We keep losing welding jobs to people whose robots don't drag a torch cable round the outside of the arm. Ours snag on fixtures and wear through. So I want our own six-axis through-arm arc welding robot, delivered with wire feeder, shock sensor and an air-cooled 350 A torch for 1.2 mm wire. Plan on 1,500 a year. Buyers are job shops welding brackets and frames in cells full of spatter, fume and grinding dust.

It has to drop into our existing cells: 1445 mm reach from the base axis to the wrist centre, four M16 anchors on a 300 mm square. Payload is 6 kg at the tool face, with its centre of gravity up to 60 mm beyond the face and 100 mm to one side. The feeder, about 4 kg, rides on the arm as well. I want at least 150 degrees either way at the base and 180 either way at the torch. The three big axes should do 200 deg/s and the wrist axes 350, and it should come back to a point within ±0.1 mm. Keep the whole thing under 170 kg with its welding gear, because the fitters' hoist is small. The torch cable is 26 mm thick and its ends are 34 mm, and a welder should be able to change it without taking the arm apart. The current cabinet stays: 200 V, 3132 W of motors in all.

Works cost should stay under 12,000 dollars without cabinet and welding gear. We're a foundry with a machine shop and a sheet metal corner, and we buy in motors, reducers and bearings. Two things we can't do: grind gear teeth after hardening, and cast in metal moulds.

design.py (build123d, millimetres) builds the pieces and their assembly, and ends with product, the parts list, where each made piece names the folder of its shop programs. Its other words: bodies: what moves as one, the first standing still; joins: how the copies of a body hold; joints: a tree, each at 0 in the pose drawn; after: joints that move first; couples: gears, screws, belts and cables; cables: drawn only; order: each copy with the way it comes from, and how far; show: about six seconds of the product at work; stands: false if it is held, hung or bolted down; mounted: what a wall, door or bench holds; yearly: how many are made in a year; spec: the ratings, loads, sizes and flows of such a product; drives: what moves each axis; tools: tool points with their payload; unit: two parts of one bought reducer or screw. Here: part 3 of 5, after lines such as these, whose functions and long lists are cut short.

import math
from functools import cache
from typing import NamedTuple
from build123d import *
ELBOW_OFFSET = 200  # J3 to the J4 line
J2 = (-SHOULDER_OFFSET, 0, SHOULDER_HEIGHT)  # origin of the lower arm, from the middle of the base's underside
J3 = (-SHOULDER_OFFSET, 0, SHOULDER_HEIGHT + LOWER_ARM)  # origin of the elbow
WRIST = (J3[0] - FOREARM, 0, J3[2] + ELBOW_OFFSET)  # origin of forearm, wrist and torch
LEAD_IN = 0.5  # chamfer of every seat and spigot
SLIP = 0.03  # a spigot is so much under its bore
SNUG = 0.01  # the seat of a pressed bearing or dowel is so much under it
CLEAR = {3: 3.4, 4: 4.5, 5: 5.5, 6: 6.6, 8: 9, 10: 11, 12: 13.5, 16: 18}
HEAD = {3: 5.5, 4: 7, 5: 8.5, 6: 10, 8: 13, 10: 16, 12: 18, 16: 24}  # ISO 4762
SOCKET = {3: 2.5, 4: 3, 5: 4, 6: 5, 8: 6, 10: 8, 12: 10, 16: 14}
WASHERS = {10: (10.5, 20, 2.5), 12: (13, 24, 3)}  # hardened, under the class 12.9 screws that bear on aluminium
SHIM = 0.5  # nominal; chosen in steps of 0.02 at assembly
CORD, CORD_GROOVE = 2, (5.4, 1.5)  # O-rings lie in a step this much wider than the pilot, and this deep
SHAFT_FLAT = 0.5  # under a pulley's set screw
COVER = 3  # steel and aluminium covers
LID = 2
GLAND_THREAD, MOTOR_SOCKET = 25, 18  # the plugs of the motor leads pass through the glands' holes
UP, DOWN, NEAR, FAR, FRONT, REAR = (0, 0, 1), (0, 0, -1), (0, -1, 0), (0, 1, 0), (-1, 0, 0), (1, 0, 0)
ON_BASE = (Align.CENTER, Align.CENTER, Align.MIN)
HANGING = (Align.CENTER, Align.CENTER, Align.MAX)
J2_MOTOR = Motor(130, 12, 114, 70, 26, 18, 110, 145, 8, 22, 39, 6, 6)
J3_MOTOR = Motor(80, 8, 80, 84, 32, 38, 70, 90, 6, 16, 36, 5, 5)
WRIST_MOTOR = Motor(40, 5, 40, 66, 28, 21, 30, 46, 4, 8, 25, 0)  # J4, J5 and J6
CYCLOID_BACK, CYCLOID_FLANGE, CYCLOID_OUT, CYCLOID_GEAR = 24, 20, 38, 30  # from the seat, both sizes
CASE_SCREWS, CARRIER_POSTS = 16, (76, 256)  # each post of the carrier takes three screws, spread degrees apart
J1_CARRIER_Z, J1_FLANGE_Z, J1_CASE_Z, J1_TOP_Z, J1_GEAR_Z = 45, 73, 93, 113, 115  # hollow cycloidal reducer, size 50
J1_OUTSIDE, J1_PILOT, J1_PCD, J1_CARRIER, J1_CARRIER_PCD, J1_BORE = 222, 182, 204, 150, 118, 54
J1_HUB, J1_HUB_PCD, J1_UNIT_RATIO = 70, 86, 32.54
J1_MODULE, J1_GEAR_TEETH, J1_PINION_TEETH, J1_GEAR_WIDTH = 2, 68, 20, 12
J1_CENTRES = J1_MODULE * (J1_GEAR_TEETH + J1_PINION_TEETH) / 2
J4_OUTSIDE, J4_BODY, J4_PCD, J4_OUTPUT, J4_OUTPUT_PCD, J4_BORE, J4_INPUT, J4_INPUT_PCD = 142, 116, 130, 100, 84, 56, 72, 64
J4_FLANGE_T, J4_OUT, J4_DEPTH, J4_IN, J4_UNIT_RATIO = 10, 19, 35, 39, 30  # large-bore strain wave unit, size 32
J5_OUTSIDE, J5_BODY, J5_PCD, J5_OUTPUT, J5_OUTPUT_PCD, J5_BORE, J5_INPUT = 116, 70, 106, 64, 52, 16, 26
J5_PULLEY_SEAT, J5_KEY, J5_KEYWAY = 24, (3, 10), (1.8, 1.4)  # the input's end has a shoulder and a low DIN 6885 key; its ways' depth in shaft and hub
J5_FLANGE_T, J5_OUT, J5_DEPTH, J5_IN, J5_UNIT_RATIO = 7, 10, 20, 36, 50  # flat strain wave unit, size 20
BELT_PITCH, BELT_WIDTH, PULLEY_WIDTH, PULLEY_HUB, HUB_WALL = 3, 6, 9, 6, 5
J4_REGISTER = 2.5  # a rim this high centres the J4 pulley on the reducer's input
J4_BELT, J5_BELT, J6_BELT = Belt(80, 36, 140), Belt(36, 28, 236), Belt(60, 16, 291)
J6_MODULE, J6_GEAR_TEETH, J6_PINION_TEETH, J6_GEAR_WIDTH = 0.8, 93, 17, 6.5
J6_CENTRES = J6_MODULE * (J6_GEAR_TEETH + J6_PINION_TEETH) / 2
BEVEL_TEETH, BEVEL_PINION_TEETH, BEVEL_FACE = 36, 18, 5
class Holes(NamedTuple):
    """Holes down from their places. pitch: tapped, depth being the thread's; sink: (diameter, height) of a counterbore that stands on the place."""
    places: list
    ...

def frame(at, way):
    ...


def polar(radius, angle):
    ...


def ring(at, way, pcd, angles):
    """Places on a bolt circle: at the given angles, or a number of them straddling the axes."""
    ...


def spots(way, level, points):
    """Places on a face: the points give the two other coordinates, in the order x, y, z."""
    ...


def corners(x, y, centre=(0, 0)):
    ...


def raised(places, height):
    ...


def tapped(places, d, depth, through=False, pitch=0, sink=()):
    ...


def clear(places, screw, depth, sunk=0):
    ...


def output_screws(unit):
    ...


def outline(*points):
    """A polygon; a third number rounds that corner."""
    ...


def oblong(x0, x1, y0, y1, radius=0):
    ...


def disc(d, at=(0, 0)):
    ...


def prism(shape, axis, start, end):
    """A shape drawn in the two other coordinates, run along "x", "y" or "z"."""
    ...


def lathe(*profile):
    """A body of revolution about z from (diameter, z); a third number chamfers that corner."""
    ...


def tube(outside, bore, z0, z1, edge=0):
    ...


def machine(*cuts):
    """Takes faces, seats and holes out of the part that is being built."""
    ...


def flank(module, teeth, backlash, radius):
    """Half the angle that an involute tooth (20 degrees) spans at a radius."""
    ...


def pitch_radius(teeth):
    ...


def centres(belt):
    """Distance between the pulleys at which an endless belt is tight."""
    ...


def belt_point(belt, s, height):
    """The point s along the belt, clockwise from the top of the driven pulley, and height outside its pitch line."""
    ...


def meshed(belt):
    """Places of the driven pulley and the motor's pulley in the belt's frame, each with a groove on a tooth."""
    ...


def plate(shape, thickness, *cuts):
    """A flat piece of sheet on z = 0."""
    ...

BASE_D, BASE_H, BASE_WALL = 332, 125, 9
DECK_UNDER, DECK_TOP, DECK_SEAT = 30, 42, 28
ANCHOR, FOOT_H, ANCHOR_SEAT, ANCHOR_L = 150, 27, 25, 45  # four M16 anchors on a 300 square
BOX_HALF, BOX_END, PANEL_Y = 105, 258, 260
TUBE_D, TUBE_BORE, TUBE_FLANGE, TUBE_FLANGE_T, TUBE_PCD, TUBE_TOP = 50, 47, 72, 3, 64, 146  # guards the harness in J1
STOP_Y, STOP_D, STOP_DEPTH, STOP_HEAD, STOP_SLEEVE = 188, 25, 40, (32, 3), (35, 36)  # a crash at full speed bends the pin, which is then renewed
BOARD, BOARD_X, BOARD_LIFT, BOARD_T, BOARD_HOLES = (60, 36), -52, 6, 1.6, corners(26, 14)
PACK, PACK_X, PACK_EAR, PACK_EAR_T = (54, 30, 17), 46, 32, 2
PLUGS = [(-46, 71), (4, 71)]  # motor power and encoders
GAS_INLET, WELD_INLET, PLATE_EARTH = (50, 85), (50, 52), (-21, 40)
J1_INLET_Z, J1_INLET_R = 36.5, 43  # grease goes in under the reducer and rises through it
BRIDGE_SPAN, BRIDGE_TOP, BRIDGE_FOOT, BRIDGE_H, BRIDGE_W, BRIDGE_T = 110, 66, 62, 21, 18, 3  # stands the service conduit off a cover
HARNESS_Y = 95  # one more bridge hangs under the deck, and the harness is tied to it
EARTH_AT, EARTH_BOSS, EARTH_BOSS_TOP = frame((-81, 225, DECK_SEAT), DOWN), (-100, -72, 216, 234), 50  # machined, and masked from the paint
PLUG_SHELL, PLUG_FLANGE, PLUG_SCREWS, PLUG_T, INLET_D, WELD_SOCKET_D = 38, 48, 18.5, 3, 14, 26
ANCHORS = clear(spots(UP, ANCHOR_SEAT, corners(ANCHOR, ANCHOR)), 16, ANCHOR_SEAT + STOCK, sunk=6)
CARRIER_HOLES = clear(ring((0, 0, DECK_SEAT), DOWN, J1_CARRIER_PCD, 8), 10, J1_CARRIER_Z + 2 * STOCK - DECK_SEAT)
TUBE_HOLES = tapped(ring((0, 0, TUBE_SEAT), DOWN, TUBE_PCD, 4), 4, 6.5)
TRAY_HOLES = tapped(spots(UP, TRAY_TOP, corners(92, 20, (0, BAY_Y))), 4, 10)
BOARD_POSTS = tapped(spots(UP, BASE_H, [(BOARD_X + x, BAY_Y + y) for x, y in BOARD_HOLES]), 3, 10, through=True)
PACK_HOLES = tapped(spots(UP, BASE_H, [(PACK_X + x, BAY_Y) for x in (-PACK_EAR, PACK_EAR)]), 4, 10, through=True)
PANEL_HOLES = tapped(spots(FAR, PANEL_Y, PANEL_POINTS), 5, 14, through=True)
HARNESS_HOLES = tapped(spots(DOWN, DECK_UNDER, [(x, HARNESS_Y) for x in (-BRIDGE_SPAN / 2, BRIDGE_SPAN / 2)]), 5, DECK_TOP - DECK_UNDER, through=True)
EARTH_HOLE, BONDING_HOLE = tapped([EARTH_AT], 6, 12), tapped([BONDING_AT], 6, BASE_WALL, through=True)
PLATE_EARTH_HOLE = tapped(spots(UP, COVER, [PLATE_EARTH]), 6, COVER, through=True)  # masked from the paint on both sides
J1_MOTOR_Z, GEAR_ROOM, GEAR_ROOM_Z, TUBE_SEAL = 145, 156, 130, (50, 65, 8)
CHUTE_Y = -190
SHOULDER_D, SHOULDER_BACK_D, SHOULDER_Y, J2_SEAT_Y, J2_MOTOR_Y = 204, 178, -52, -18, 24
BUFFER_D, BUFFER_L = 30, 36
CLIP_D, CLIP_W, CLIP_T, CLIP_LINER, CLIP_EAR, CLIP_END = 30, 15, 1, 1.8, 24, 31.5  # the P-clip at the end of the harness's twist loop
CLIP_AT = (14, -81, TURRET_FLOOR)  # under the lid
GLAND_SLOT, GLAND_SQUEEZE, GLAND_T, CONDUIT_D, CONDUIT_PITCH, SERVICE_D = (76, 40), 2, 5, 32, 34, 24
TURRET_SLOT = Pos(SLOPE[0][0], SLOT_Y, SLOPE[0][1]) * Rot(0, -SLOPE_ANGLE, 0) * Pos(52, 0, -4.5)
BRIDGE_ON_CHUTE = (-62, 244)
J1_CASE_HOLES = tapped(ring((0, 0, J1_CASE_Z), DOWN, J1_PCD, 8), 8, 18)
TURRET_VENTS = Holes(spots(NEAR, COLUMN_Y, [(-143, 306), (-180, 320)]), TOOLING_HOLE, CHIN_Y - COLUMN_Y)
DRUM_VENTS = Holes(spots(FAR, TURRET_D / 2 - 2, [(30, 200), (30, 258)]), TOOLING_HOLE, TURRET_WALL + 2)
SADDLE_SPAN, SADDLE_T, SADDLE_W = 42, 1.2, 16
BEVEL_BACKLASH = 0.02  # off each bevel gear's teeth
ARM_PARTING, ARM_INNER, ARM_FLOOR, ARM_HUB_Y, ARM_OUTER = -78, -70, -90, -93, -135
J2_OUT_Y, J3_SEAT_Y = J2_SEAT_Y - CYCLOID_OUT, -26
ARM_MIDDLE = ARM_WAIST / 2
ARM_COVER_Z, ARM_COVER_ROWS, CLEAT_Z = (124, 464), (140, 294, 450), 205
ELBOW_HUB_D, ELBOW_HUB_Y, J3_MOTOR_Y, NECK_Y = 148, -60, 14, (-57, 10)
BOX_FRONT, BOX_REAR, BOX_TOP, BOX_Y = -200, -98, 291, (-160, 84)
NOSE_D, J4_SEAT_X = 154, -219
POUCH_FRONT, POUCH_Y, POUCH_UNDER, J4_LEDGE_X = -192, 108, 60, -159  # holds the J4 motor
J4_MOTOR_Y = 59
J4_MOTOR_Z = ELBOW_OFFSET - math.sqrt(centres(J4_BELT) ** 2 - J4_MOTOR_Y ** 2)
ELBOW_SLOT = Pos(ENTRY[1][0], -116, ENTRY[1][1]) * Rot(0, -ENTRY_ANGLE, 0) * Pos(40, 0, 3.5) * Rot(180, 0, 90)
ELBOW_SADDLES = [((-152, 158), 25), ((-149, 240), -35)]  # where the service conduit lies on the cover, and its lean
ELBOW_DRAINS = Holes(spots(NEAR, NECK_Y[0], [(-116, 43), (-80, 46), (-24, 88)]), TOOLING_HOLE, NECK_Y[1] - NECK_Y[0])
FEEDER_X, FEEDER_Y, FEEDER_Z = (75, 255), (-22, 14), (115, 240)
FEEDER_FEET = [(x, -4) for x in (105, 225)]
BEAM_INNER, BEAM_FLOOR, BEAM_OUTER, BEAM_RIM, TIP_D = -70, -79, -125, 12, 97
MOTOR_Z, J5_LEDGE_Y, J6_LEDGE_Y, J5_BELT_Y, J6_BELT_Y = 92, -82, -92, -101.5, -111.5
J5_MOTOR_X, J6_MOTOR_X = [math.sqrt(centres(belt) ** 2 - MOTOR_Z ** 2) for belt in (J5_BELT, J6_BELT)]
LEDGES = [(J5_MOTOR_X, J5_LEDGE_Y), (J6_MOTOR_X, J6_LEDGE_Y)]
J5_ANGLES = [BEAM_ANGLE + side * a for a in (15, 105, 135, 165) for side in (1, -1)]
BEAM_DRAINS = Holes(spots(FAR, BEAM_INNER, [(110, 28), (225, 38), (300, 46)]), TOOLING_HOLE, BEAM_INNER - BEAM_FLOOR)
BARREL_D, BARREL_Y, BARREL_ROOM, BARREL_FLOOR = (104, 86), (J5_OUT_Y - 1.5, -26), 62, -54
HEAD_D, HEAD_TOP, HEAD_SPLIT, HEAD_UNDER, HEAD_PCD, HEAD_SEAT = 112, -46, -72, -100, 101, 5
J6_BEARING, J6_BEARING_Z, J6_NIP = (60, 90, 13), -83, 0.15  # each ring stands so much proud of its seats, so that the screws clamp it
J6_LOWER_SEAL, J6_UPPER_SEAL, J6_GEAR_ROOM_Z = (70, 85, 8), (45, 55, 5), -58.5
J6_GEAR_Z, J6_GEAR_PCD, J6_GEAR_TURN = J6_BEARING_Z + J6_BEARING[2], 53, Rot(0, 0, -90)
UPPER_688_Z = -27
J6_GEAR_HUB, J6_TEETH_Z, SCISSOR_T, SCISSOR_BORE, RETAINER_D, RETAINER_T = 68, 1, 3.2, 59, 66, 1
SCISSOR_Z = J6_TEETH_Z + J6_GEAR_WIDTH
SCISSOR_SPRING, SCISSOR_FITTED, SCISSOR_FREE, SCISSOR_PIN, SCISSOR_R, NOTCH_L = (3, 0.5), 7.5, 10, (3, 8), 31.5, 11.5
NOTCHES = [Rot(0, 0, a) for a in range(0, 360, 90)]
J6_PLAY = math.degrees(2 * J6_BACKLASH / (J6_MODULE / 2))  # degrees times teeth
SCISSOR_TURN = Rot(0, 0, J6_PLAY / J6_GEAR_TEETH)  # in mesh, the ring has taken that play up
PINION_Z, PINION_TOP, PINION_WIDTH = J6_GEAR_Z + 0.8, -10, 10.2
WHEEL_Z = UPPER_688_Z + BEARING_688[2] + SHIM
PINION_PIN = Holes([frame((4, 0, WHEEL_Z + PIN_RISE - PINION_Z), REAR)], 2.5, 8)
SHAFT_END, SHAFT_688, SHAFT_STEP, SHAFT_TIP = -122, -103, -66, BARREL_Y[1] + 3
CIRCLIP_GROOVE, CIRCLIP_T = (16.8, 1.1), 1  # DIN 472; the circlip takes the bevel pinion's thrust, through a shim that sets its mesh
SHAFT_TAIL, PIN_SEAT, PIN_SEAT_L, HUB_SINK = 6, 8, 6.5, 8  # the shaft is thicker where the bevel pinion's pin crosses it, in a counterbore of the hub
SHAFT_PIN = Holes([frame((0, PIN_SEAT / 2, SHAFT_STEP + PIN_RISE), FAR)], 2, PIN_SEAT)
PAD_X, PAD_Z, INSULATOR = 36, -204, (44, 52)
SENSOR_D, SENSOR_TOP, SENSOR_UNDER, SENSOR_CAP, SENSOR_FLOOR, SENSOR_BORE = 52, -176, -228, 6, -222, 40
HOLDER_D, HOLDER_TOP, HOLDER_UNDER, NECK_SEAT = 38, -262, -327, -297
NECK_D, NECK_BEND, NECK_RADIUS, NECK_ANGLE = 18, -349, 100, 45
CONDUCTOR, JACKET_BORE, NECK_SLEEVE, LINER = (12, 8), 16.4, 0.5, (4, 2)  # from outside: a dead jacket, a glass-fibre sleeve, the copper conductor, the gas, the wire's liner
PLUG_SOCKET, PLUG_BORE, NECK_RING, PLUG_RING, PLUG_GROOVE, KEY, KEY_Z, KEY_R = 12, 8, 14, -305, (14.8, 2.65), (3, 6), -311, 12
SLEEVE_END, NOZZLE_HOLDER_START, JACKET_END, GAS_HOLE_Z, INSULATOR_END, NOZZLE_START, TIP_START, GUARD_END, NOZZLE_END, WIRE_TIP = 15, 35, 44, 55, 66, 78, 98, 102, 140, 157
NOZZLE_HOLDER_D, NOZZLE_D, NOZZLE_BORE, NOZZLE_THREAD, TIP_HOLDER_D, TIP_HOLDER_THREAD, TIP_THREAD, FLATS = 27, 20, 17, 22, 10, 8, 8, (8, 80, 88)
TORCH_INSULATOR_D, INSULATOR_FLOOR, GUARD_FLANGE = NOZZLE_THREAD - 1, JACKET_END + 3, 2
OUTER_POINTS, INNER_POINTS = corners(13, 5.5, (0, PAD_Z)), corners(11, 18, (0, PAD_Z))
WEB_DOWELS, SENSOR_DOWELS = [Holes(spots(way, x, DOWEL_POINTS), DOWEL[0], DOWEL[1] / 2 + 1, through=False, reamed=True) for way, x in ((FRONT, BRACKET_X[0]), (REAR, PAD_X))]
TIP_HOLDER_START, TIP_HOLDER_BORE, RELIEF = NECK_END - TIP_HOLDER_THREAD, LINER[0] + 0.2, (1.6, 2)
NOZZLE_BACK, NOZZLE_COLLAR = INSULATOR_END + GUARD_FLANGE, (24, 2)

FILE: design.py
def make_nozzle():
    d, (collar, thick), (deep, wide) = NOZZLE_THREAD, NOZZLE_COLLAR, RELIEF
    return lathe((NOZZLE_BORE, NOZZLE_BACK), (d, NOZZLE_BACK, 0.7), (d, NOZZLE_START - wide), (d - deep, NOZZLE_START - wide), (d - deep, NOZZLE_START), (collar, NOZZLE_START),
                 (collar, NOZZLE_START + thick, LEAD_IN), (NOZZLE_D, NOZZLE_START + thick), (NOZZLE_D, NOZZLE_END, 0.7), (NOZZLE_BORE, NOZZLE_END))


# ================================================================ bought parts
@cache
def make_cap_screw(d, length):
    with BuildPart() as screw:
        add(lathe((0, -length), (d, -length, 0.1 * d), (d, 0), (HEAD[d], 0), (HEAD[d], d, 0.1 * d), (0, d)))
        with BuildSketch(Plane.XY.offset(d)):
            RegularPolygon(SOCKET[d] / 2, 6, major_radius=False)
        extrude(amount=-0.55 * d, mode=Mode.SUBTRACT)
    return screw.part


@cache
def make_button_screw(d, length):
    with BuildPart() as screw:
        add(lathe((0, -length), (d, -length, 0.1 * d), (d, 0), (1.9 * d, 0), (1.9 * d, 0.08 * d), (1.5 * d, 0.33 * d), (0.8 * d, 0.55 * d), (0, 0.55 * d)))
        with BuildSketch(Plane.XY.offset(0.55 * d)):
            RegularPolygon(0.3 * d, 6, major_radius=False)
        extrude(amount=-0.33 * d, mode=Mode.SUBTRACT)
    return screw.part


@cache
def make_set_screw(d, length):
    with BuildPart() as screw:
        add(lathe((0, -length), (d, -length, 0.15 * d), (d, 0, 0.1 * d), (0, 0)))
        with BuildSketch():
            RegularPolygon(d / 4, 6, major_radius=False)
        extrude(amount=-0.4 * length, mode=Mode.SUBTRACT)
    return screw.part


def motor_section(motor, size, ribbed=False):
    """Across a motor: square, with flutes that let the flange screws in."""
    with BuildSketch() as section:
        RectangleRounded(size, size, 0.08 * size)
        with PolarLocations(motor.pcd / 2 + size / 4, 4, start_angle=45):
            SlotCenterToCenter(size / 2, HEAD[motor.screw] + 2, mode=Mode.SUBTRACT)
        if ribbed:
            with PolarLocations(size / 2, 4):
                with Locations((0, -0.24 * size), (0, 0.24 * size)):
                    Circle(0.04 * size, mode=Mode.SUBTRACT)
    return section.sketch


def motor_length(motor):
    return motor.stator + motor.brake + motor.encoder


WRIST_SOCKET, SOCKET_DEPTH = 11, 5
ANGLE_PLUG, ANGLE_PLUG_NOSE = (13, 11), 13  # across and high; from its spigot to where the lead leaves


def socket_at(motor, encoder):
    """The mouth of a motor's socket for power and brake, or for the encoder; on the wrist motors it lies flush."""
    z = -motor.stator - (motor.brake + MOTOR_SOCKET / 2 + 0.5 if encoder else motor.brake / 2)
    return frame((0, -motor.body / 2 - (0 if motor == WRIST_MOTOR else 12), z), NEAR)


def keyed_spigot(d):
    with BuildPart() as spigot:
        Cylinder(d / 2, SOCKET_DEPTH, align=HANGING)
        add(prism(oblong(-0.8, 0.8, d / 2 - 1.2, d), "z", -SOCKET_DEPTH, 0), mode=Mode.SUBTRACT)
    return spigot.part


def motor_socket(motor, encoder):
    """Gives the part that is being built its keyed round socket."""
    at = socket_at(motor, encoder)
    if motor != WRIST_MOTOR:
        add(at * tube(MOTOR_SOCKET, 0, -14, 0, 1))
    add(at * keyed_spigot(WRIST_SOCKET if motor == WRIST_MOTOR else MOTOR_SOCKET - 4), mode=Mode.SUBTRACT)


def make_angle_plug():  # on the leads of the wrist motors; the lead leaves toward -x
    width, height = ANGLE_PLUG
    with BuildPart() as plug:
        add(prism(oblong(-ANGLE_PLUG_NOSE, width / 2, -width / 2, width / 2, 3), "z", 0, height))
        chamfer(plug.faces().sort_by(Axis.Z)[-1].edges(), 1)
        add(keyed_spigot(WRIST_SOCKET))
    return plug.part


@cache
def make_motor_stator(motor):
    with BuildPart() as stator:
        with BuildSketch():
            RectangleRounded(motor.flange, motor.flange, 0.12 * motor.flange)
        extrude(amount=-motor.flange_t)
        machine(clear(ring((0, 0, 0), UP, motor.pcd, 4), motor.screw, motor.flange_t))
        add(prism(motor_section(motor, motor.body, motor == J2_MOTOR), "z", -motor.stator, -motor.flange_t))
        add(tube(motor.pilot, 0, -1, motor.spigot, LEAD_IN))
        add(lathe((0, motor.spigot), (motor.shaft + 0.6, motor.spigot), (motor.shaft + 0.6, -motor.flange_t), (0.55 * motor.body, -motor.flange_t),
                  (0.55 * motor.body, -motor.stator), (0, -motor.stator)), mode=Mode.SUBTRACT)
    return stator.part


def draw_bolt_hole(motor):
    return tapped([Pos(0, 0, motor.shaft_l)], motor.draw_bolt, 16)


@cache
def make_motor_rotor(motor):
    with BuildPart() as rotor:
        add(tube(motor.shaft, 0, 6 - motor_length(motor), motor.shaft_l, 0.3))
        add(tube(0.55 * motor.body - 1, 0, 1 - motor.stator, -motor.flange_t - 1))  # magnets
        add(tube(0.6 * motor.body, 0, -motor.stator - 6, -motor.stator - 3))  # brake disc
        add(tube(0.5 * motor.body, 0, 7 - motor_length(motor), 8 - motor_length(motor)))  # code disc
        if motor.key:
            add(prism(oblong(0, motor.shaft / 2 + 0.4 * motor.key, -motor.key / 2, motor.key / 2), "z", 8, motor.shaft_l - 2))
        else:
            add(prism(oblong(-motor.shaft, motor.shaft, motor.shaft / 2 - SHAFT_FLAT, motor.shaft), "z", 5, motor.shaft_l), mode=Mode.SUBTRACT)
        if motor.draw_bolt:
            machine(draw_bolt_hole(motor))
    return rotor.part


@cache
def make_motor_brake(motor):
    top = -motor.stator
    with BuildPart() as brake:
        add(prism(motor_section(motor, motor.body, motor == J2_MOTOR), "z", top - motor.brake, top))
        motor_socket(motor, False)
        add(lathe((0, top), (motor.shaft + 0.6, top), (motor.shaft + 0.6, top - 2.5), (0.62 * motor.body, top - 2.5), (0.62 * motor.body, top - 6.5),
                  (motor.shaft + 0.6, top - 6.5), (motor.shaft + 0.6, top - motor.brake), (0, top - motor.brake)), mode=Mode.SUBTRACT)
    return brake.part


@cache
def make_motor_encoder(motor):
    top, end = -motor.stator - motor.brake, -motor_length(motor)
    with BuildPart() as cap:
        add(prism(motor_section(motor, motor.body, motor == J2_MOTOR), "z", end, top))
        add(lathe((0, end), (1.5 * motor.body, end, 0.35 * motor.body), (1.5 * motor.body, top + 50), (0, top + 50)) if motor == J3_MOTOR
            else tube(2 * motor.body, 0, end, top), mode=Mode.INTERSECT)
        motor_socket(motor, True)
        add(tube(0.6 * motor.body, 0, end + 3, top), mode=Mode.SUBTRACT)
    return cap.part


def make_cycloid_case(unit):
    with BuildPart() as case:
        add(lathe((unit.output - 19, -CYCLOID_BACK), (unit.pilot - SLIP, -CYCLOID_BACK, 1), (unit.pilot - SLIP, 0), (unit.outside, 0, LEAD_IN), (unit.outside, CYCLOID_FLANGE, LEAD_IN),
                  (unit.pilot, CYCLOID_FLANGE), (unit.pilot, CYCLOID_OUT - 4, 1), (unit.output + 0.6, CYCLOID_OUT - 4), (unit.output + 0.6, 1.7), (unit.output - 19, 1.7)))
        machine(clear(ring((0, 0, CYCLOID_FLANGE), UP, unit.pcd, CASE_SCREWS), unit.screw, CYCLOID_FLANGE))
    return case.part


def cycloid_threads(unit):
    return tapped(ring((0, 0, CYCLOID_OUT), UP, unit.output_pcd, output_screws(unit)), unit.output_screw, 2 * unit.output_screw)


def make_cycloid_output(unit):
    with BuildPart() as carrier:
        add(lathe((unit.shank + 1, 2 - CYCLOID_BACK), (unit.output - 20, 2 - CYCLOID_BACK), (unit.output - 20, 2), (unit.output, 2),
                  (unit.output, CYCLOID_OUT, LEAD_IN), (unit.shank + 1, CYCLOID_OUT)))
        machine(cycloid_threads(unit))
    return carrier.part


def make_cycloid_input(unit, motor, gap):
    """gap: from the case's seat to the motor's flange."""
    back, floor, bolt = 3.5 - gap, motor.shaft_l - gap, CLEAR[motor.draw_bolt]
    with BuildPart() as gear:
        add(lathe((motor.shaft, back, LEAD_IN), (unit.shank, back, LEAD_IN), (unit.shank, 8, 1), (motor.shaft, 8), (motor.shaft, CYCLOID_GEAR, 1), (bolt, CYCLOID_GEAR), (bolt, floor), (motor.shaft, floor)))
        add(prism(oblong(0, motor.shaft / 2 + 0.45 * motor.key, -motor.key / 2, motor.key / 2), "z", back, floor), mode=Mode.SUBTRACT)
    return gear.part


J1_CARRIER_THREADS = tapped(ring((0, 0, J1_CARRIER_Z), DOWN, J1_CARRIER_PCD, 8), 10, 21)
J1_HUB_THREADS = tapped(ring((0, 0, J1_GEAR_Z), UP, J1_HUB_PCD, 6), 5, 8, through=True)


def make_j1_case():
    with BuildPart() as case:
        add(lathe((J1_CARRIER + 0.6, J1_CARRIER_Z + 4), (J1_PILOT, J1_CARRIER_Z + 4, 1), (J1_PILOT, J1_FLANGE_Z), (J1_OUTSIDE, J1_FLANGE_Z, 1), (J1_OUTSIDE, J1_CASE_Z, 1),
                  (J1_PILOT - SLIP, J1_CASE_Z), (J1_PILOT - SLIP, J1_TOP_Z, 1), (101, J1_TOP_Z), (101, J1_TOP_Z - 8), (J1_CARRIER + 0.6, J1_TOP_Z - 8)))
        machine(clear(ring((0, 0, J1_CASE_Z), UP, J1_PCD, 8), 8, J1_CASE_Z - J1_FLANGE_Z))
    return case.part


def make_j1_carrier():
    with BuildPart() as carrier:
        add(lathe((J1_BORE, J1_CARRIER_Z), (J1_CARRIER, J1_CARRIER_Z, LEAD_IN), (J1_CARRIER, J1_TOP_Z - 8.3), (66.6, J1_TOP_Z - 8.3), (66.6, J1_FLANGE_Z), (J1_BORE, J1_FLANGE_Z)))
        machine(J1_CARRIER_THREADS, Holes(ring((0, 0, J1_CARRIER_Z), DOWN, 2 * J1_INLET_R, (0, 120, 240)), 8, J1_TOP_Z - J1_CARRIER_Z))
    return carrier.part


def make_j1_input():
    with BuildPart() as hub:
        add(lathe((J1_BORE, J1_FLANGE_Z + 0.3), (66, J1_FLANGE_Z + 0.3), (66, J1_GEAR_Z - 8), (100, J1_GEAR_Z - 8), (100, J1_GEAR_Z), (J1_HUB, J1_GEAR_Z),
                  (J1_HUB, J1_GEAR_Z + 6, LEAD_IN), (J1_BORE, J1_GEAR_Z + 6)))
        machine(J1_HUB_THREADS)
    return hub.part


J4_OUTPUT_THREADS = tapped(ring((0, 0, J4_OUT), UP, J4_OUTPUT_PCD, 8), 5, 10)
J4_INPUT_THREADS = tapped(ring((0, 0, -J4_IN), DOWN, J4_INPUT_PCD, 6), 3, 8)
J5_CASE_THREADS = tapped(ring((0, 0, 0), DOWN, J5_PCD, J5_ANGLES), 4, J5_FLANGE_T, through=True)
J5_OUTPUT_THREADS = tapped(ring((0, 0, J5_OUT), UP, J5_OUTPUT_PCD, 8), 4, J5_OUT - 2, through=True)


def wave_housing(outside, flange, body, depth, output, shaft, holes):
    with BuildPart() as case:
        add(lathe((shaft + 0.6, -depth), (body, -depth, 0.8), (body, 0), (outside, 0, LEAD_IN), (outside, flange, LEAD_IN), (output + 0.6, flange), (output + 0.6, 1.7), (shaft + 0.6, 1.7)))
        machine(holes)
    return case.part


def wave_part(outside, bore, z0, z1, *holes):
    with BuildPart() as part:
        add(tube(outside, bore, z0, z1, 0.3))
        machine(*holes)
    return part.part


J5_SHOULDER = J5_BELT_Y + PULLEY_WIDTH / 2 + PULLEY_HUB - BEAM_INNER
J5_KEY_AT = frame((J5_PULLEY_SEAT / 2 - J5_KEYWAY[0], 0, (J5_SHOULDER - J5_IN) / 2), REAR) * Rot(0, 0, 90)


def make_j5_input():
    groove, width = CIRCLIP_GROOVE
    start, seat = SHAFT_688 - SHIM - CIRCLIP_T - BEAM_INNER, J5_PULLEY_SEAT
    with BuildPart() as sleeve:
        add(lathe((J5_BORE - SNUG, -J5_IN, 0.3), (seat, -J5_IN, 0.3), (seat, J5_SHOULDER), (J5_INPUT, J5_SHOULDER), (J5_INPUT, 3, 0.3), (J5_BORE - SNUG, 3, 0.3)))
        add([tube(groove, 0, start, start + width), prism(oblong(-seat, seat, seat / 2 - SHAFT_FLAT, seat), "z", J5_SHOULDER - PULLEY_HUB, J5_SHOULDER)], mode=Mode.SUBTRACT)
        with BuildSketch(Plane(J5_KEY_AT)):
            SlotOverall(*J5_KEY[::-1])
        extrude(amount=J5_KEY[0], mode=Mode.SUBTRACT)
    return sleeve.part


def make_j5_key():
    with BuildPart() as key:
        with BuildSketch():
            SlotOverall(*J5_KEY[::-1])
        extrude(amount=J5_KEY[0])
        chamfer(key.edges().filter_by(Plane.XY), 0.2)
    return key.part


def make_circlip():
    groove = CIRCLIP_GROOVE[0]
    with BuildSketch() as clip:
        Circle(groove / 2)
        add(disc(groove - 3.2, (0, -0.4)), mode=Mode.SUBTRACT)
        add([disc(3.6, (x, -5.1)) for x in (-3.9, 3.9)])
        add([oblong(-2.1, 2.1, -groove, 0), *[disc(1.7, (x, -5.1)) for x in (-3.9, 3.9)]], mode=Mode.SUBTRACT)
    return plate(clip.sketch, CIRCLIP_T)


def pulley_screw(bore):
    """The tapped hole in a pulley's hub."""
    return tapped([frame((0, bore / 2 + HUB_WALL, -PULLEY_WIDTH / 2 - 2.5), FAR)], 4, HUB_WALL + 0.5, through=True)


@cache
def make_pulley(teeth, bore, flanges=2):
    tip, half = pitch_radius(teeth) - 0.38, PULLEY_WIDTH / 2
    with BuildPart() as pulley:
        with BuildSketch():
            Circle(tip)
            with PolarLocations(tip, teeth):
                add(outline((0.3, 1.15), (-1.25, 0.65), (-1.25, -0.65), (0.3, -1.15)), mode=Mode.SUBTRACT)
        extrude(amount=half - 1, both=True)
        add([tube(2 * tip + 3.5, 0, z, z + 1) for z in (-half, half - 1)[:flanges]])
        if bore == J4_BORE:
            add(lathe((J4_INPUT, half), (2 * tip + 3.5, half), (2 * tip + 3.5, half + J4_REGISTER), (J4_INPUT, half + J4_REGISTER, LEAD_IN)))
            machine(clear(ring((0, 0, -half), DOWN, J4_INPUT_PCD, 6), 3, PULLEY_WIDTH))
        else:
            add(tube(bore + 2 * HUB_WALL, 0, -half - PULLEY_HUB, 0.5 - half))
            machine(pulley_screw(bore))
        Hole(bore / 2)
        if bore == J5_PULLEY_SEAT:
            add(prism(oblong(-bore / 2 - J5_KEYWAY[1], 0, -J5_KEY[0] / 2, J5_KEY[0] / 2), "z", -half - PULLEY_HUB, half), mode=Mode.SUBTRACT)
    return pulley.part


def make_belt(belt):
    tooth = ((-1.05, -0.4), (-0.55, -1.5), (0.55, -1.5), (1.05, -0.4))
    r1, r2, distance = pitch_radius(belt.driven) + 0.8, pitch_radius(belt.driver) + 0.8, centres(belt)
    lean = math.degrees(math.asin((r1 - r2) / distance))
    (x1, y1), (x2, y2) = polar(r1, 90 - lean), polar(r2, 90 - lean)
    with BuildPart() as loop:
        with BuildLine() as back:
            Line((x1, y1), (distance + x2, y2))
            ThreePointArc((distance + x2, y2), (distance + r2, 0), (distance + x2, -y2))
            Line((distance + x2, -y2), (x1, -y1))
            ThreePointArc((x1, -y1), (-r1, 0), (x1, y1))
        inside = Wire.make_polygon([belt_point(belt, (k + 0.5) * BELT_PITCH + s, h) for k in range(belt.teeth) for s, h in tooth])
        extrude(Plane.XY.offset(-BELT_WIDTH / 2) * Face(back.wire(), [inside]), amount=BELT_WIDTH, dir=UP)
    return loop.part


BEVELS = {BEVEL_TEETH: (BEVEL_PINION_TEETH, 8, 15, WHEEL_Z, 8),  # mate, bore, hub, back, bore under the pin
          BEVEL_PINION_TEETH: (BEVEL_TEETH, SHAFT_TAIL, 13, SHAFT_STEP + J6_CENTRES, PIN_SEAT)}


def make_bevel_gear(teeth, pin_at, pin):
    """Straight bevel gear for shafts at right angles: apex at the origin, hub toward -z, a tooth on +x; its hub is drilled in line with its shaft's hole."""
    mate, bore, hub, back, seat = BEVELS[teeth]
    m, cone = J6_MODULE, math.atan2(teeth, mate)
    length, virtual = m * math.hypot(teeth, mate) / 2, teeth / math.cos(cone)
    toe = 1 - BEVEL_FACE / length
    heel = lambda h, k=1: (2 * k * (length * math.sin(cone) + h * math.cos(cone)), k * (h * math.sin(cone) - length * math.cos(cone)))
    side = [(m * virtual / 2 + h, 180 / virtual - flank(m, virtual, BEVEL_BACKLASH, m * virtual / 2 + h)) for h in [k * m for k in (-1.25, -0.7, -0.3, 0.1, 0.6, 1.2)]]
    gap = [polar(r, a) for r, a in side] + [polar(r, -a) for r, a in side[::-1]]
    wires = [Wire.make_polygon([(heel(x - m * virtual / 2, k)[0] / 2, k * y, heel(x - m * virtual / 2, k)[1]) for x, y in gap]) for k in (toe - 0.08, 1.05)]
    with BuildPart() as gear:
        add(lathe((bore, back), (hub, back), (hub, heel(-2.4 * m)[1]), *([heel(-2.4 * m)] if heel(-2.4 * m)[0] > hub else []), heel(m), heel(m, toe), heel(-1.8 * m, toe), (bore, heel(-1.8 * m, toe)[1])))
        add([Rot(0, 0, (k + 0.5) * 360 / teeth) * Solid.make_loft(wires, True) for k in range(teeth)], mode=Mode.SUBTRACT)
        if seat > bore:
            add(tube(seat, 0, back, back + HUB_SINK), mode=Mode.SUBTRACT)
        machine(Holes(raised([pin_at], (hub - seat) / 2), pin, hub))
    return gear.part


def make_spring_pin(d, length):
    with BuildPart() as pin:
        add(lathe((0.6 * d, -length), (0.8 * d, -length), (d, 0.5 - length), (d, -0.5), (0.8 * d, 0), (0.6 * d, 0)))
        add(prism(oblong(-0.06 * d, 0.06 * d, -d, 0), "z", -length, 0), mode=Mode.SUBTRACT)
    return pin.part


def make_inner_ring(size):
    d, outside, width = size
    return tube(d + 0.325 * (outside - d), d, 0, width)


def make_outer_ring(size):
    d, outside, width = size
    return tube(outside, d + 0.325 * (outside - d) + 0.4, 0, width, 0.2)


def make_roller_ring(outer):
    """A ring of the crossed roller bearing; the rollers are drawn as a ridge on the inner one, which is split."""
    (d, outside, width), track, h = J6_BEARING, 74.2, 3.46
    c, edge = width / 2, 0.05 * width
    if outer:
        return lathe((track + 0.5, 0), (outside, 0, edge), (outside, width, edge), (track + 0.5, width), (track + 0.5, c + h), (track + 0.5 + 2 * h, c), (track + 0.5, c - h))
    return lathe((d, 0, edge), (track - 0.5, 0), (track - 0.5, c - h), (track, c - h), (track + 2 * h, c), (track, c + h), (track - 0.5, c + h), (track - 0.5, width), (d, width, edge),
                 (d, c + 0.26), (d + 0.8, c + 0.26), (d + 0.8, c - 0.26), (d, c - 0.26))


def make_shaft_seal(size):
    """Back on z = 0, lip toward +z."""
    d, outside, width = size
    t = min((outside - d) / 8, 1)
    return lathe((outside, 0, 0.4), (outside, width), (outside - 2 * t, width), (outside - 2 * t, 1.2), (d + 3.5 * t, 1.2), (d + 3 * t, width - 1), (d, 0.72 * width),
                 (d + 1.5 * t, 0.5 * width), (d + 1.5 * t, 0))


def make_o_ring(bore):
    with BuildPart() as seal:
        Torus((bore + CORD) / 2 + 0.2, CORD / 2)
    return seal.part


def hexagon(across, z0, z1):
    with BuildPart() as nut:
        with BuildSketch(Plane.XY.offset(z0)):
            RegularPolygon(across / 2, 6, major_radius=False)
        extrude(amount=z1 - z0)
    return nut.part


def make_screw_plug(d, pitch, length, collar, height, key, socket):
    neck = d - 1.6 * pitch
    with BuildPart() as plug:
        add(lathe((0, -length), (d, -length, 0.7 * pitch), (d, -1.5 * pitch), (neck, -1.5 * pitch), (neck, 0), (collar, 0), (collar, height, 0.5), (0, height)))
        add(hexagon(key, height - socket, height), mode=Mode.SUBTRACT)
    return plug.part


def make_taper_plug(d, pitch, length):
    """DIN 906: it seals in its tapered thread, and sits flush. The thread is drawn parallel"""
    with BuildPart() as plug:
        add(tube(d, 0, -length, 0, 0.6 * pitch))
        add(hexagon(d / 2, -length / 2, 0), mode=Mode.SUBTRACT)
    return plug.part


def make_lock_nut(d):
    across, height, top = {5: (8, 4.7, 6.2), 6: (10, 5.2, 7)}[d]
    with BuildPart() as nut:
        add([hexagon(across, 0, height), lathe((0, height), (0.94 * across, height), (0.8 * across, top), (0, top))])
        Hole(d / 2)
    return nut.part


LUG_T, LUG_END, LUG_BARREL, SERRATED_T = 1.7, 18, 5.5, 0.7


def make_serrated_washer():
    with BuildSketch() as washer:
        Circle(5.5)
        with PolarLocations(5.5, 12):
            Rectangle(2.2, 0.8, mode=Mode.SUBTRACT)
        Circle(3.2, mode=Mode.SUBTRACT)
    return plate(washer.sketch, SERRATED_T)


def make_washer(screw):
    bore, outside, thick = WASHERS[screw]
    return tube(outside, bore, 0, thick)


def make_earth_lug():
    with BuildPart() as lug:
        add(prism(outline((-5, -5, 4.9), (5, -5), (11, -1.5), (11, 1.5), (5, 5), (-5, 5, 4.9)), "z", 0, LUG_T))
        Hole(3.2)
        add(prism(disc(LUG_BARREL - 0.2, (0, LUG_BARREL / 2)), "x", LUG_END - 8, LUG_END))
        add(prism(disc(3.8, (0, LUG_BARREL / 2)), "x", LUG_END - 7, LUG_END), mode=Mode.SUBTRACT)
    return lug.part


def make_cable_gland():  # it comes in halves, and closes round leads that have their plugs on; drawn whole, without its insert
    with BuildPart() as gland:
        add([tube(GLAND_THREAD, 0, -8, 0), hexagon(GLAND_THREAD + 4, 0, 5), tube(GLAND_THREAD + 2, 0, 4, 20, 3)])
        Hole(GLAND_THREAD / 2 - 3)
    return gland.part


def make_buffer():
    with BuildPart() as buffer:
        Cylinder(BUFFER_D / 2, BUFFER_L, align=ON_BASE)
        fillet(buffer.edges().sort_by(Axis.Z)[-1], 5)
        add(tube(8, 0, -12, 1, LEAD_IN))
    return buffer.part


def make_saddle():
    r, t, ear = SERVICE_D / 2, SADDLE_T, SADDLE_SPAN / 2 + 6
    with BuildSketch() as strap:
        add([disc(2 * (r + t), (0, r)), oblong(-r - t, r + t, 0, r), oblong(-ear, ear, 0, t)])
        add([disc(2 * r, (0, r)), oblong(-r, r, -5, r)], mode=Mode.SUBTRACT)
        add(oblong(-ear, ear, -5, 0), mode=Mode.SUBTRACT)
    with BuildPart() as saddle:
        add(prism(strap.sketch, "y", -SADDLE_W / 2, SADDLE_W / 2))
        machine(clear(spots(UP, t, [(-SADDLE_SPAN / 2, 0), (SADDLE_SPAN / 2, 0)]), 3, t))
    return saddle.part


CLIP_LOOP = CLIP_D / 2 + CLIP_LINER + CLIP_T  # from the bundle's middle to the band's outside


def make_clip_band():  # its upper leg's bend is drawn sharp
    with BuildSketch() as strip:
        add([disc(2 * CLIP_LOOP, (0, CLIP_LOOP)), oblong(0, CLIP_END, 0, 2 * CLIP_T)])
        add(disc(2 * (CLIP_LOOP - CLIP_T), (0, CLIP_LOOP)), mode=Mode.SUBTRACT)
    with BuildPart() as band:
        add(prism(strip.sketch, "y", -CLIP_W / 2, CLIP_W / 2))
        machine(clear(spots(UP, 2 * CLIP_T, [(CLIP_EAR, 0)]), 6, 2 * CLIP_T))
    return band.part


def make_round_connector():
    with BuildPart() as socket:
        add([prism(oblong(-PLUG_FLANGE / 2, PLUG_FLANGE / 2, -PLUG_FLANGE / 2, PLUG_FLANGE / 2, 4), "z", 0, PLUG_T), tube(PLUG_SHELL, 0, -16, 22, 1)])
        add(tube(PLUG_SHELL - 4, 0, 8, 22), mode=Mode.SUBTRACT)
        add(prism(oblong(-1.5, 1.5, 15, 18), "z", 8, 20))  # key
        with PolarLocations(11, 12), Locations((0, 0, 8)):
            Cylinder(0.9, 9, align=ON_BASE)
        machine(clear(spots(UP, PLUG_T, corners(PLUG_SCREWS, PLUG_SCREWS)), 3, PLUG_T))
    return socket.part


def make_gas_inlet():
    with BuildPart() as fitting:
        add([tube(INLET_D, 0, -22, 22, 1), hexagon(19, 0, 6)])
        Hole(3)
    return fitting.part


def make_panel_nut(thread, across):
    with BuildPart() as nut:
        add(hexagon(across, -5, 0))
        Hole(thread / 2)
    return nut.part


WELD_CABLE_D, WELD_SOCKET_L = 16, 20  # 70 mm2


def make_welding_shell():
    return lathe((20, -14), (WELD_SOCKET_D, -14, 1), (WELD_SOCKET_D, 0), (36, 0), (36, 14, 2), (22, 14), (22, 10), (20, 10))


def make_welding_socket():  # for the 13 mm pin of a 35-70 welding plug
    return lathe((0, -12), (WELD_CABLE_D, -12), (WELD_CABLE_D, -WELD_SOCKET_L), (20, -WELD_SOCKET_L), (20, 10), (13, 10, LEAD_IN), (13, -10), (0, -10))


def make_battery_pack():
    with BuildPart() as pack:
        add(prism(oblong(-PACK[0] / 2, PACK[0] / 2, -PACK[1] / 2, PACK[1] / 2, 3), "z", 0, PACK[2]))
        add(prism(oblong(-PACK_EAR - 5, PACK_EAR + 5, -6, 6, 3), "z", 0, PACK_EAR_T))
        machine(clear(spots(UP, PACK_EAR_T, [(-PACK_EAR, 0), (PACK_EAR, 0)]), 4, PACK_EAR_T))
    return pack.part


FEEDER_THREADS = tapped(spots(DOWN, FEEDER_Z[0], FEEDER_FEET), 8, 23)
FEED_ROLLS, ROLL_D = [(x, ELBOW_OFFSET + z) for x in (124, 178) for z in (-14, 14)], 27
FEED_MOTOR, GEAR_HEAD, GUARD_T = (148, 196), (76, 28), 14
FEED_MOTOR_THREADS = tapped(spots(FAR, FEEDER_Y[1], corners(31, 31, FEED_MOTOR)), 5, 14)
GUARD_THREADS = tapped(spots(NEAR, FEEDER_Y[0], [(FEEDER_X[0] + 44, 126), (FEEDER_X[1] - 44, 126)]), 4, 13)


def roll_plate():
    (x0, z0), (x1, z1) = FEED_ROLLS[0], FEED_ROLLS[-1]
    return prism(oblong(x0 - 8, x1 + 8, z0 - 8, z1 + 8, 7), "y", FEEDER_Y[0] + 8, FEEDER_Y[0] + 11)


def make_feeder_body():
    (x0, x1), (y0, y1), (z0, z1) = FEEDER_X, FEEDER_Y, FEEDER_Z
    with BuildPart() as body:
        add(prism(outline((x0, z0, 3), (x1, z0, 3), (x1, z1, 5), (x0 + 40, z1 + 3, 5), (x0, z1 - 25, 5)), "y", y0, y1))
        add(prism(oblong(x1 - 28, x1, z0, z1, 3), "y", y0 - 14, y0 + 1))  # inlet guide
        add([prism(outline((x - 24, z1 - 11, 2), (x + 24, z1 - 11, 2), (x + 20, z1, 4), (x - 20, z1, 4)), "y", y0 - 12, y0 + 1) for x, z in FEED_ROLLS[::2]])  # pressure arms
        add(Pos(x1 - 44, y0 - 1) * lathe((0, z1 - 30), (12, z1 - 30), (12, z1 - 8), (20, z1 - 8), (20, z1 + 28, 2), (0, z1 + 28)))  # pressure knob
        add(prism(disc(32, (0, ELBOW_OFFSET)), "x", x0 - 28, x0 + 1))  # outlet for the torch cable
        add(prism(disc(4, (0, ELBOW_OFFSET)), "x", x0 - 28, x1), mode=Mode.SUBTRACT)
        add([prism(disc(10, at), "y", y0, y0 + 10) for at in FEED_ROLLS] + [roll_plate()], mode=Mode.SUBTRACT)
        machine(FEEDER_THREADS, FEED_MOTOR_THREADS, GUARD_THREADS)
    return body.part


def make_feed_rolls():
    roll = lathe((0, -10), (10, -10), (10, 1), (ROLL_D, 1), (ROLL_D, 5), (ROLL_D - 2, 6), (ROLL_D, 7), (ROLL_D, 11, 1), (12, 11), (12, 15, 1), (0, 15))
    with BuildPart() as rolls:
        add([roll_plate(), *[place * roll for place in spots(NEAR, FEEDER_Y[0], FEED_ROLLS)]])
    return rolls.part


def make_feeder_guard():
    with BuildPart() as guard:
        add(prism(oblong(FEEDER_X[0] + 22, FEEDER_X[1] - 36, FEEDER_Z[0] + 2, 168, 3), "y", FEEDER_Y[0] - GUARD_T, FEEDER_Y[0]))
        add(prism(oblong(FEEDER_X[0] + 24, FEEDER_X[1] - 38, 134, 170), "y", FEEDER_Y[0] - GUARD_T + 2, FEEDER_Y[0]), mode=Mode.SUBTRACT)
        machine(clear(raised(GUARD_THREADS.places, GUARD_T), 4, GUARD_T))
    return guard.part


def make_feed_motor():
    with BuildPart() as drive:
        with BuildSketch():
            RectangleRounded(GEAR_HEAD[0], GEAR_HEAD[0], 7)
        extrude(amount=GEAR_HEAD[1])
        add(tube(60, 0, 0, 110, 4))
        machine(clear(spots(UP, GEAR_HEAD[1], corners(31, 31)), 5, GEAR_HEAD[1]))
    return drive.part


SENSOR_THREADS = tapped(spots(REAR, PAD_X, INNER_POINTS), 5, 10)
SENSOR_CAP_THREADS = tapped(ring((0, 0, SENSOR_TOP), UP, 46, 6), 3, 8)
CLAMP_AT, CLAMP_SEAT, CLAMP_SLIT = (13.5, HOLDER_UNDER + 8), -8, 1.5
CLAMP_HOLE = clear(spots(NEAR, CLAMP_SEAT, [CLAMP_AT]), 5, -CLAMP_SEAT, sunk=12)
CLAMP_THREAD = tapped(spots(NEAR, CLAMP_SLIT / 2, [CLAMP_AT]), 5, 15, through=True)
AIR_PORT = frame((-HOLDER_D / 2, 0, HOLDER_UNDER + 22), FRONT)
BELL_D, BELL_UNDER, BELL_T = 54, -288, 3  # the boot's lower bell
BAND_LUG = Rot(0, 0, 215) * prism(oblong(HOLDER_D / 2 - 3, BELL_D / 2 + 1, -7, 7, 2), "z", BELL_UNDER - 6, HOLDER_TOP - 6)  # stands through it
SPRING_D, SPRING_SEAT, SPIGOT_TOP = 32, SENSOR_FLOOR + 8, -150


def make_sensor_body():
    with BuildPart() as body:
        add(tube(SENSOR_D, 0, SENSOR_UNDER, SENSOR_TOP, 1))
        add(prism(oblong(-17, 17, PAD_Z - 23, PAD_Z + 23, 3), "x", 10, PAD_X))
        add(prism(oblong(-12, 12, SENSOR_UNDER + 4, SENSOR_TOP - 2, 2), "y", -SENSOR_D / 2 - 3, -10))  # the trip switch lies under this
        head = tube(6, 0, -1, 1.2, LEAD_IN) - hexagon(2.5, 0, 2)
        add([Rot(0, 0, a) * frame((SENSOR_D / 2, 0, SENSOR_TOP - 15), REAR) * head for a in (145, 215)])  # screws of its shell
        add([tube(SENSOR_BORE, 0, SENSOR_FLOOR, SENSOR_TOP), tube(26, 0, SENSOR_UNDER, SENSOR_TOP)], mode=Mode.SUBTRACT)
        machine(SENSOR_THREADS, SENSOR_DOWELS, SENSOR_CAP_THREADS)
    return body.part


def make_sensor_cap():
    top = SENSOR_TOP + SENSOR_CAP
    with BuildPart() as cap:
        add(lathe((8, SENSOR_TOP), (SENSOR_D, SENSOR_TOP), (SENSOR_D, top, 1), (16, top), (16, SPIGOT_TOP, 1), (8, SPIGOT_TOP)))
        machine(clear(raised(SENSOR_CAP_THREADS.places, SENSOR_CAP), 3, SENSOR_CAP))
    return cap.part


def make_sensor_plunger():
    with BuildPart() as plunger:
        add(lathe((8, SPRING_SEAT), (SENSOR_BORE - 1, SPRING_SEAT), (SENSOR_BORE - 1, SENSOR_FLOOR), (22, SENSOR_FLOOR), (22, HOLDER_TOP), (HOLDER_D, HOLDER_TOP),
                  (BELL_D - 2 * BELL_T, HOLDER_TOP - 6), (BELL_D - 2 * BELL_T, BELL_UNDER + BELL_T), (HOLDER_D, BELL_UNDER + BELL_T), (HOLDER_D, HOLDER_UNDER, 1.5),
                  (NECK_D, HOLDER_UNDER, 1), (NECK_D, NECK_SEAT), (8, NECK_SEAT)))
        add(BAND_LUG)
        slot = KEY[0] / 2 + SNUG / 2
        add([prism(oblong(0, HOLDER_D, -CLAMP_SLIT / 2, CLAMP_SLIT / 2), "z", HOLDER_UNDER, KEY_Z),
             prism(oblong(-KEY_R - 0.5, 0, -slot, slot), "z", HOLDER_UNDER, KEY_Z + KEY[0] / 2 + 0.5)], mode=Mode.SUBTRACT)
        machine(CLAMP_HOLE, CLAMP_THREAD, Holes([AIR_PORT], 8, 5, through=False))
    return plunger.part


def make_sensor_boot():
    inside = BELL_D - 2 * BELL_T
    with BuildPart() as boot:
        add(lathe((SENSOR_D, SENSOR_UNDER + 1), (57, SENSOR_UNDER + 1, 1), (55, -248), (51, -250), (52, -255), (46, -258), (44, HOLDER_TOP), (BELL_D, HOLDER_TOP - 5),
                  (BELL_D, BELL_UNDER, 2), (HOLDER_D, BELL_UNDER), (HOLDER_D, BELL_UNDER + BELL_T), (inside, BELL_UNDER + BELL_T), (inside, HOLDER_TOP - 6), (HOLDER_D, HOLDER_TOP),
                  (41, HOLDER_TOP + 5), (47, -249), (SENSOR_D, SENSOR_UNDER - 4)))
        add(BAND_LUG, mode=Mode.SUBTRACT)
    return boot.part

def make_air_elbow():
    with BuildPart() as elbow:
        with BuildLine() as path:
            FilletPolyline((0, 0, -5), (0, 0, 28), (0, -24, 28), radius=12)
        with BuildSketch(Plane.XY.offset(-5)):
            Circle(4)
            Circle(2, mode=Mode.SUBTRACT)
        sweep(path=path.wire())
        add(hexagon(11, 0, 6) - tube(4, 0, 0, 6))
    return elbow.part


CABLE_END_TOP, CABLE_END_D = -126, 34


def make_cable_end():  # without the slit and screws by which it clamps the sensor's spigot
    with BuildPart() as end:
        add(lathe((16, SPIGOT_TOP - 16), (24, SPIGOT_TOP - 16, 1), (24, -156), (CABLE_END_D, -146), (CABLE_END_D, CABLE_END_TOP, 2), (LINER[0], CABLE_END_TOP), (LINER[0], CABLE_END_TOP - 6),
                  (14, CABLE_END_TOP - 6), (14, SPIGOT_TOP), (16, SPIGOT_TOP)))
        machine(Holes(ring((0, 0, CABLE_END_TOP), UP, 10, 4), 3, 6))  # the gas passes round the liner's seat
    return end.part


def make_cable_end_cover():
    return lathe((CABLE_END_D, CABLE_END_TOP), (42, CABLE_END_TOP, 2), (38, -156, 1), (CABLE_END_D, -156))


SHROUD_BORE, SHROUD_NECK, SHROUD_HEM, SHROUD_T = 68, 41, 40, 1.8  # round the sensor, the cable end's cover and the neck's dead nut


def make_sensor_shroud():  # covers all live metal but the edges of the sensor's foot, which get a bead of silicone sealant against the laminate; it is slit above and below the foot and buttoned there, and drawn closed
    top, end, wall = CABLE_END_TOP - 10, HOLDER_UNDER - 10, 2 * SHROUD_T
    with BuildPart() as shroud:
        add(lathe((SHROUD_HEM, end), (SHROUD_HEM, end + 5), (SHROUD_BORE, end + 19), (SHROUD_BORE, top - 20), (SHROUD_NECK, top - 6), (SHROUD_NECK, top),
                  (SHROUD_NECK + wall, top), (SHROUD_NECK + wall, top - 5), (SHROUD_BORE + wall, top - 19), (SHROUD_BORE + wall, end + 18),
                  (SHROUD_HEM + wall, end + 4), (SHROUD_HEM + wall, end)))
        add(prism(oblong(-17, 17, PAD_Z - 23, PAD_Z + 23, 3), "x", 10, PAD_X + 5), mode=Mode.SUBTRACT)  # grips the sensor's foot
        add(prism(disc(9, (0, HOLDER_UNDER + 22)), "x", -40, -30), mode=Mode.SUBTRACT)  # for the air elbow
    return shroud.part


def make_contact_tip():
    return lathe((1.3, 2 - TIP_THREAD), (3, -TIP_THREAD), (6, -TIP_THREAD, LEAD_IN), (6, 0), (8, 0), (8, 30), (5, 38), (1.3, 38))


def make_spatter_guard():
    outside = NOZZLE_BORE - 0.2
    return lathe((14, INSULATOR_END), (TORCH_INSULATOR_D - 0.5, INSULATOR_END), (TORCH_INSULATOR_D - 0.5, NOZZLE_BACK), (outside, NOZZLE_BACK), (outside, GUARD_END, 0.4), (14, GUARD_END))


# ================================================================ places
BASE = Pos(0, 0, ANCHOR_L - ANCHOR_SEAT)  # on the cell's floor plate, into which the anchors go
ARM, ELBOW, HAND = BASE * Pos(*J2), BASE * Pos(*J3), BASE * Pos(*WRIST)
PANEL = BASE * frame((0, PANEL_Y + COVER, 0), NEAR)
INLETS, SOCKETS = [[BASE * p for p in spots(FAR, PANEL_Y + COVER, points)] for points in ([GAS_INLET, WELD_INLET], PLUGS)]
STOP_AT, J1_GEAR_AT = BASE * Pos(0, STOP_Y, BASE_H), BASE * Pos(0, 0, J1_GEAR_Z)
J1_MOTOR_AT = BASE * frame((J1_CENTRES, 0, J1_MOTOR_Z), DOWN) * Rot(0, 0, -90)
J1_PINION_AT = J1_GEAR_AT * Pos(J1_CENTRES, 0) * Rot(0, 0, 180 / J1_PINION_TEETH)
J2_SEAT, J3_SEAT = ARM * frame((0, J2_SEAT_Y, 0), NEAR), ELBOW * frame((0, J3_SEAT_Y, 0), NEAR)
J2_MOTOR_AT, J3_MOTOR_AT = ARM * frame((0, J2_MOTOR_Y, 0), NEAR) * Rot(0, 0, 90), ELBOW * frame((0, J3_MOTOR_Y, 0), NEAR) * Rot(0, 0, 90)
J4_SEAT, J5_SEAT = ELBOW * frame((J4_SEAT_X, 0, ELBOW_OFFSET), FRONT), HAND * frame((0, BEAM_INNER, 0), FAR)
J4_FLANGE_AT = J4_SEAT * Pos(0, 0, J4_OUT)
WRIST_MOTORS = [ELBOW * frame((J4_LEDGE_X, J4_MOTOR_Y, J4_MOTOR_Z), FRONT) * Rot(0, 0, 90), *[HAND * frame((x, y, MOTOR_Z), NEAR) for x, y in LEDGES]]
WRIST_STATORS = [at * Rot(0, 0, turn) for at, turn in zip(WRIST_MOTORS, (0, 180, 180))]  # each with its sockets toward a hatch
POWER_PLUGS, ENCODER_PLUGS = [[at * socket_at(WRIST_MOTOR, encoder) for at in WRIST_STATORS] for encoder in (False, True)]
BELTS = [J4_SEAT * Pos(0, 0, -J4_IN - PULLEY_WIDTH / 2) * Rot(0, 0, math.degrees(math.acos(J4_MOTOR_Y / centres(J4_BELT)))),
         *[HAND * frame((0, y, 0), NEAR) * Rot(0, 0, math.degrees(math.atan2(MOTOR_Z, x))) for x, y in ((J5_MOTOR_X, J5_BELT_Y), (J6_MOTOR_X, J6_BELT_Y))]]
(J4_PULLEY, J4_DRIVER), (J5_PULLEY, J5_DRIVER), (J6_PULLEY, J6_DRIVER) = [[at * p for p in meshed(belt)] for at, belt in zip(BELTS, (J4_BELT, J5_BELT, J6_BELT))]
J6_PULLEY *= Rot(180, 0, 0)
WRIST_ROTORS = [at * Pos(0, 0, -(at.position - motor.position).length) for at, motor in zip((J4_DRIVER, J5_DRIVER, J6_DRIVER), WRIST_MOTORS)]  # flats under the set screws
J6_SHAFT_AT, J6_PINION_AT = J6_PULLEY * Pos(0, 0, -J6_BELT_Y), HAND * Pos(0, -J6_CENTRES, PINION_Z) * Rot(0, 0, -J6_PLAY / 2 / J6_PINION_TEETH - 90)
WHEEL_PIN_AT, SHAFT_PIN_AT = J6_PINION_AT * PINION_PIN.places[0], J6_SHAFT_AT * SHAFT_PIN.places[0]
J4_INPUT_AT, J5_INPUT_AT = J4_PULLEY * Pos(0, 0, J4_IN + PULLEY_WIDTH / 2), J5_PULLEY * Rot(0, 180, 0) * Pos(0, 0, BEAM_INNER - J5_BELT_Y)
BEVEL_AT, BEVEL_PINION_AT = HAND * Pos(0, -J6_CENTRES), HAND * frame((0, -J6_CENTRES, 0), FAR)
J6_GEAR_AT = HAND * Pos(0, 0, J6_GEAR_Z) * J6_GEAR_TURN
SCISSOR_AT = J6_GEAR_AT * Pos(0, 0, SCISSOR_Z) * SCISSOR_TURN
SCISSOR_SPRINGS = [SCISSOR_AT * at * frame((SCISSOR_R, NOTCH_L / 2, SCISSOR_T / 2), NEAR) for at in NOTCHES]
BEARINGS_688 = [BEVEL_AT * Pos(0, 0, J6_GEAR_ROOM_Z), BEVEL_AT * Pos(0, 0, UPPER_688_Z), HAND * frame((0, SHAFT_688, 0), FAR)]
BEARING_686_AT = HAND * frame((0, BARREL_Y[1] - 2, 0), FAR)
CAP_AT, HEAD_AT = HAND * frame((0, BARREL_Y[1], 0), FAR), HAND * Pos(0, 0, HEAD_UNDER)
INSULATOR_AT = HAND * frame((PAD_X, 0, PAD_Z), REAR)
CHUTE_COVER, ARM_COVER, ELBOW_COVER = BASE * frame((0, CHUTE_Y, 0), NEAR), ARM * frame((0, ARM_OUTER, 0), NEAR), ELBOW * frame((0, BOX_Y[0], 0), NEAR)
BRIDGES = [CHUTE_COVER * Pos(*BRIDGE_ON_CHUTE, COVER), *[ARM_COVER * Pos(ARM_MIDDLE, z, LID) for z in ARM_COVER_ROWS[::2]]]
SADDLES = [*raised(BRIDGES, BRIDGE_H), *[ELBOW_COVER * Pos(*at, COVER) * Rot(0, 0, lean) for at, lean in ELBOW_SADDLES]]
HARNESS_BRIDGE, HARNESS_CLIP = BASE * frame((0, HARNESS_Y, DECK_UNDER), DOWN), BASE * Pos(*CLIP_AT) * Rot(0, 0, -90)
EARTH_LUGS = [BASE * EARTH_AT, PANEL * Pos(*PLATE_EARTH, COVER) * Rot(0, 0, 180)]
SLOTS = [BASE * TURRET_SLOT, ELBOW * ELBOW_SLOT]
GROOVE = -CORD_GROOVE[1] / 2


def on(link, holes, height=0):
    """Where the screws of a hole pattern bear: height above its places."""
    return [link * p for p in raised(holes.places, height)]


def behind(link, holes):
    """The far mouths of through holes."""
    return [p * Rot(180, 0, 0) for p in on(link, holes, -holes.depth)]


def set_screws(pulleys):
    return [on(at, pulley_screw(bore), -SHAFT_FLAT)[0] for at, _, bore in pulleys]


STOPPERS = [  # in the tooling holes that would let dust into a room: casting, side, places
    ("Turret", NEAR, on(BASE, TURRET_VENTS)), ("Turret", FAR, behind(BASE, TURRET_VENTS) + on(BASE, DRUM_VENTS)),
    ("Elbow housing", NEAR, on(ELBOW, ELBOW_DRAINS)), ("Elbow housing", FAR, behind(ELBOW, ELBOW_DRAINS)), ("Forearm", FAR, on(HAND, BEAM_DRAINS)),
]

DRIVERS = [(J4_DRIVER, J4_BELT.driver, 8), (J5_DRIVER, J5_BELT.driver, 8), (J6_DRIVER, J6_BELT.driver, 8)]
DRIVEN = [(J5_PULLEY, J5_BELT.driven, J5_PULLEY_SEAT), (J6_PULLEY, J6_BELT.driven, 8)]
CAP, BUTTON, GRUB = "ISO4762", "ISO7380", "ISO4026"
SCREWS = {  # standard, thread, length, places; all but the earth and bonding screws go in with thread locker, and those at the reducers are class 12.9
    "Anchor screw": (CAP, 16, ANCHOR_L, on(BASE, ANCHORS)),
    "Stop screw": (CAP, 6, 50, [STOP_AT]),
    "Earth screw": (BUTTON, 6, 12, on(BASE, EARTH_HOLE, LUG_T + SERRATED_T)),
    "Earth stud": (BUTTON, 6, 16, behind(PANEL, PLATE_EARTH_HOLE)),
    "Bonding screw": (BUTTON, 6, 10, on(BASE, BONDING_HOLE, SERRATED_T)),
    "Harness bridge screw": (CAP, 5, 12, on(BASE, HARNESS_HOLES, BRIDGE_T)),
    "Board screw": (CAP, 3, 14, on(BASE, BOARD_POSTS, BOARD_LIFT + BOARD_T)),
    "Battery screw": (CAP, 4, 10, on(BASE, PACK_HOLES, PACK_EAR_T)),
    "Battery lid screw": (BUTTON, 4, 10, on(BASE, TRAY_HOLES, LID)),
    "Connector screw": (BUTTON, 3, 6, [at * Pos(*p, PLUG_T) for at in SOCKETS for p in corners(PLUG_SCREWS, PLUG_SCREWS)]),
    "Connector plate screw": (CAP, 5, 12, on(BASE, PANEL_HOLES, COVER)),
    "J1 carrier screw": (CAP, 10, 35, on(BASE, CARRIER_HOLES)),
    "Cable tube screw": (CAP, 4, 8, on(BASE, TUBE_HOLES, TUBE_FLANGE_T)),
    "J1 case screw": (CAP, 8, 35, on(BASE, J1_CASE_HOLES, J1_CASE_Z - J1_FLANGE_Z)),
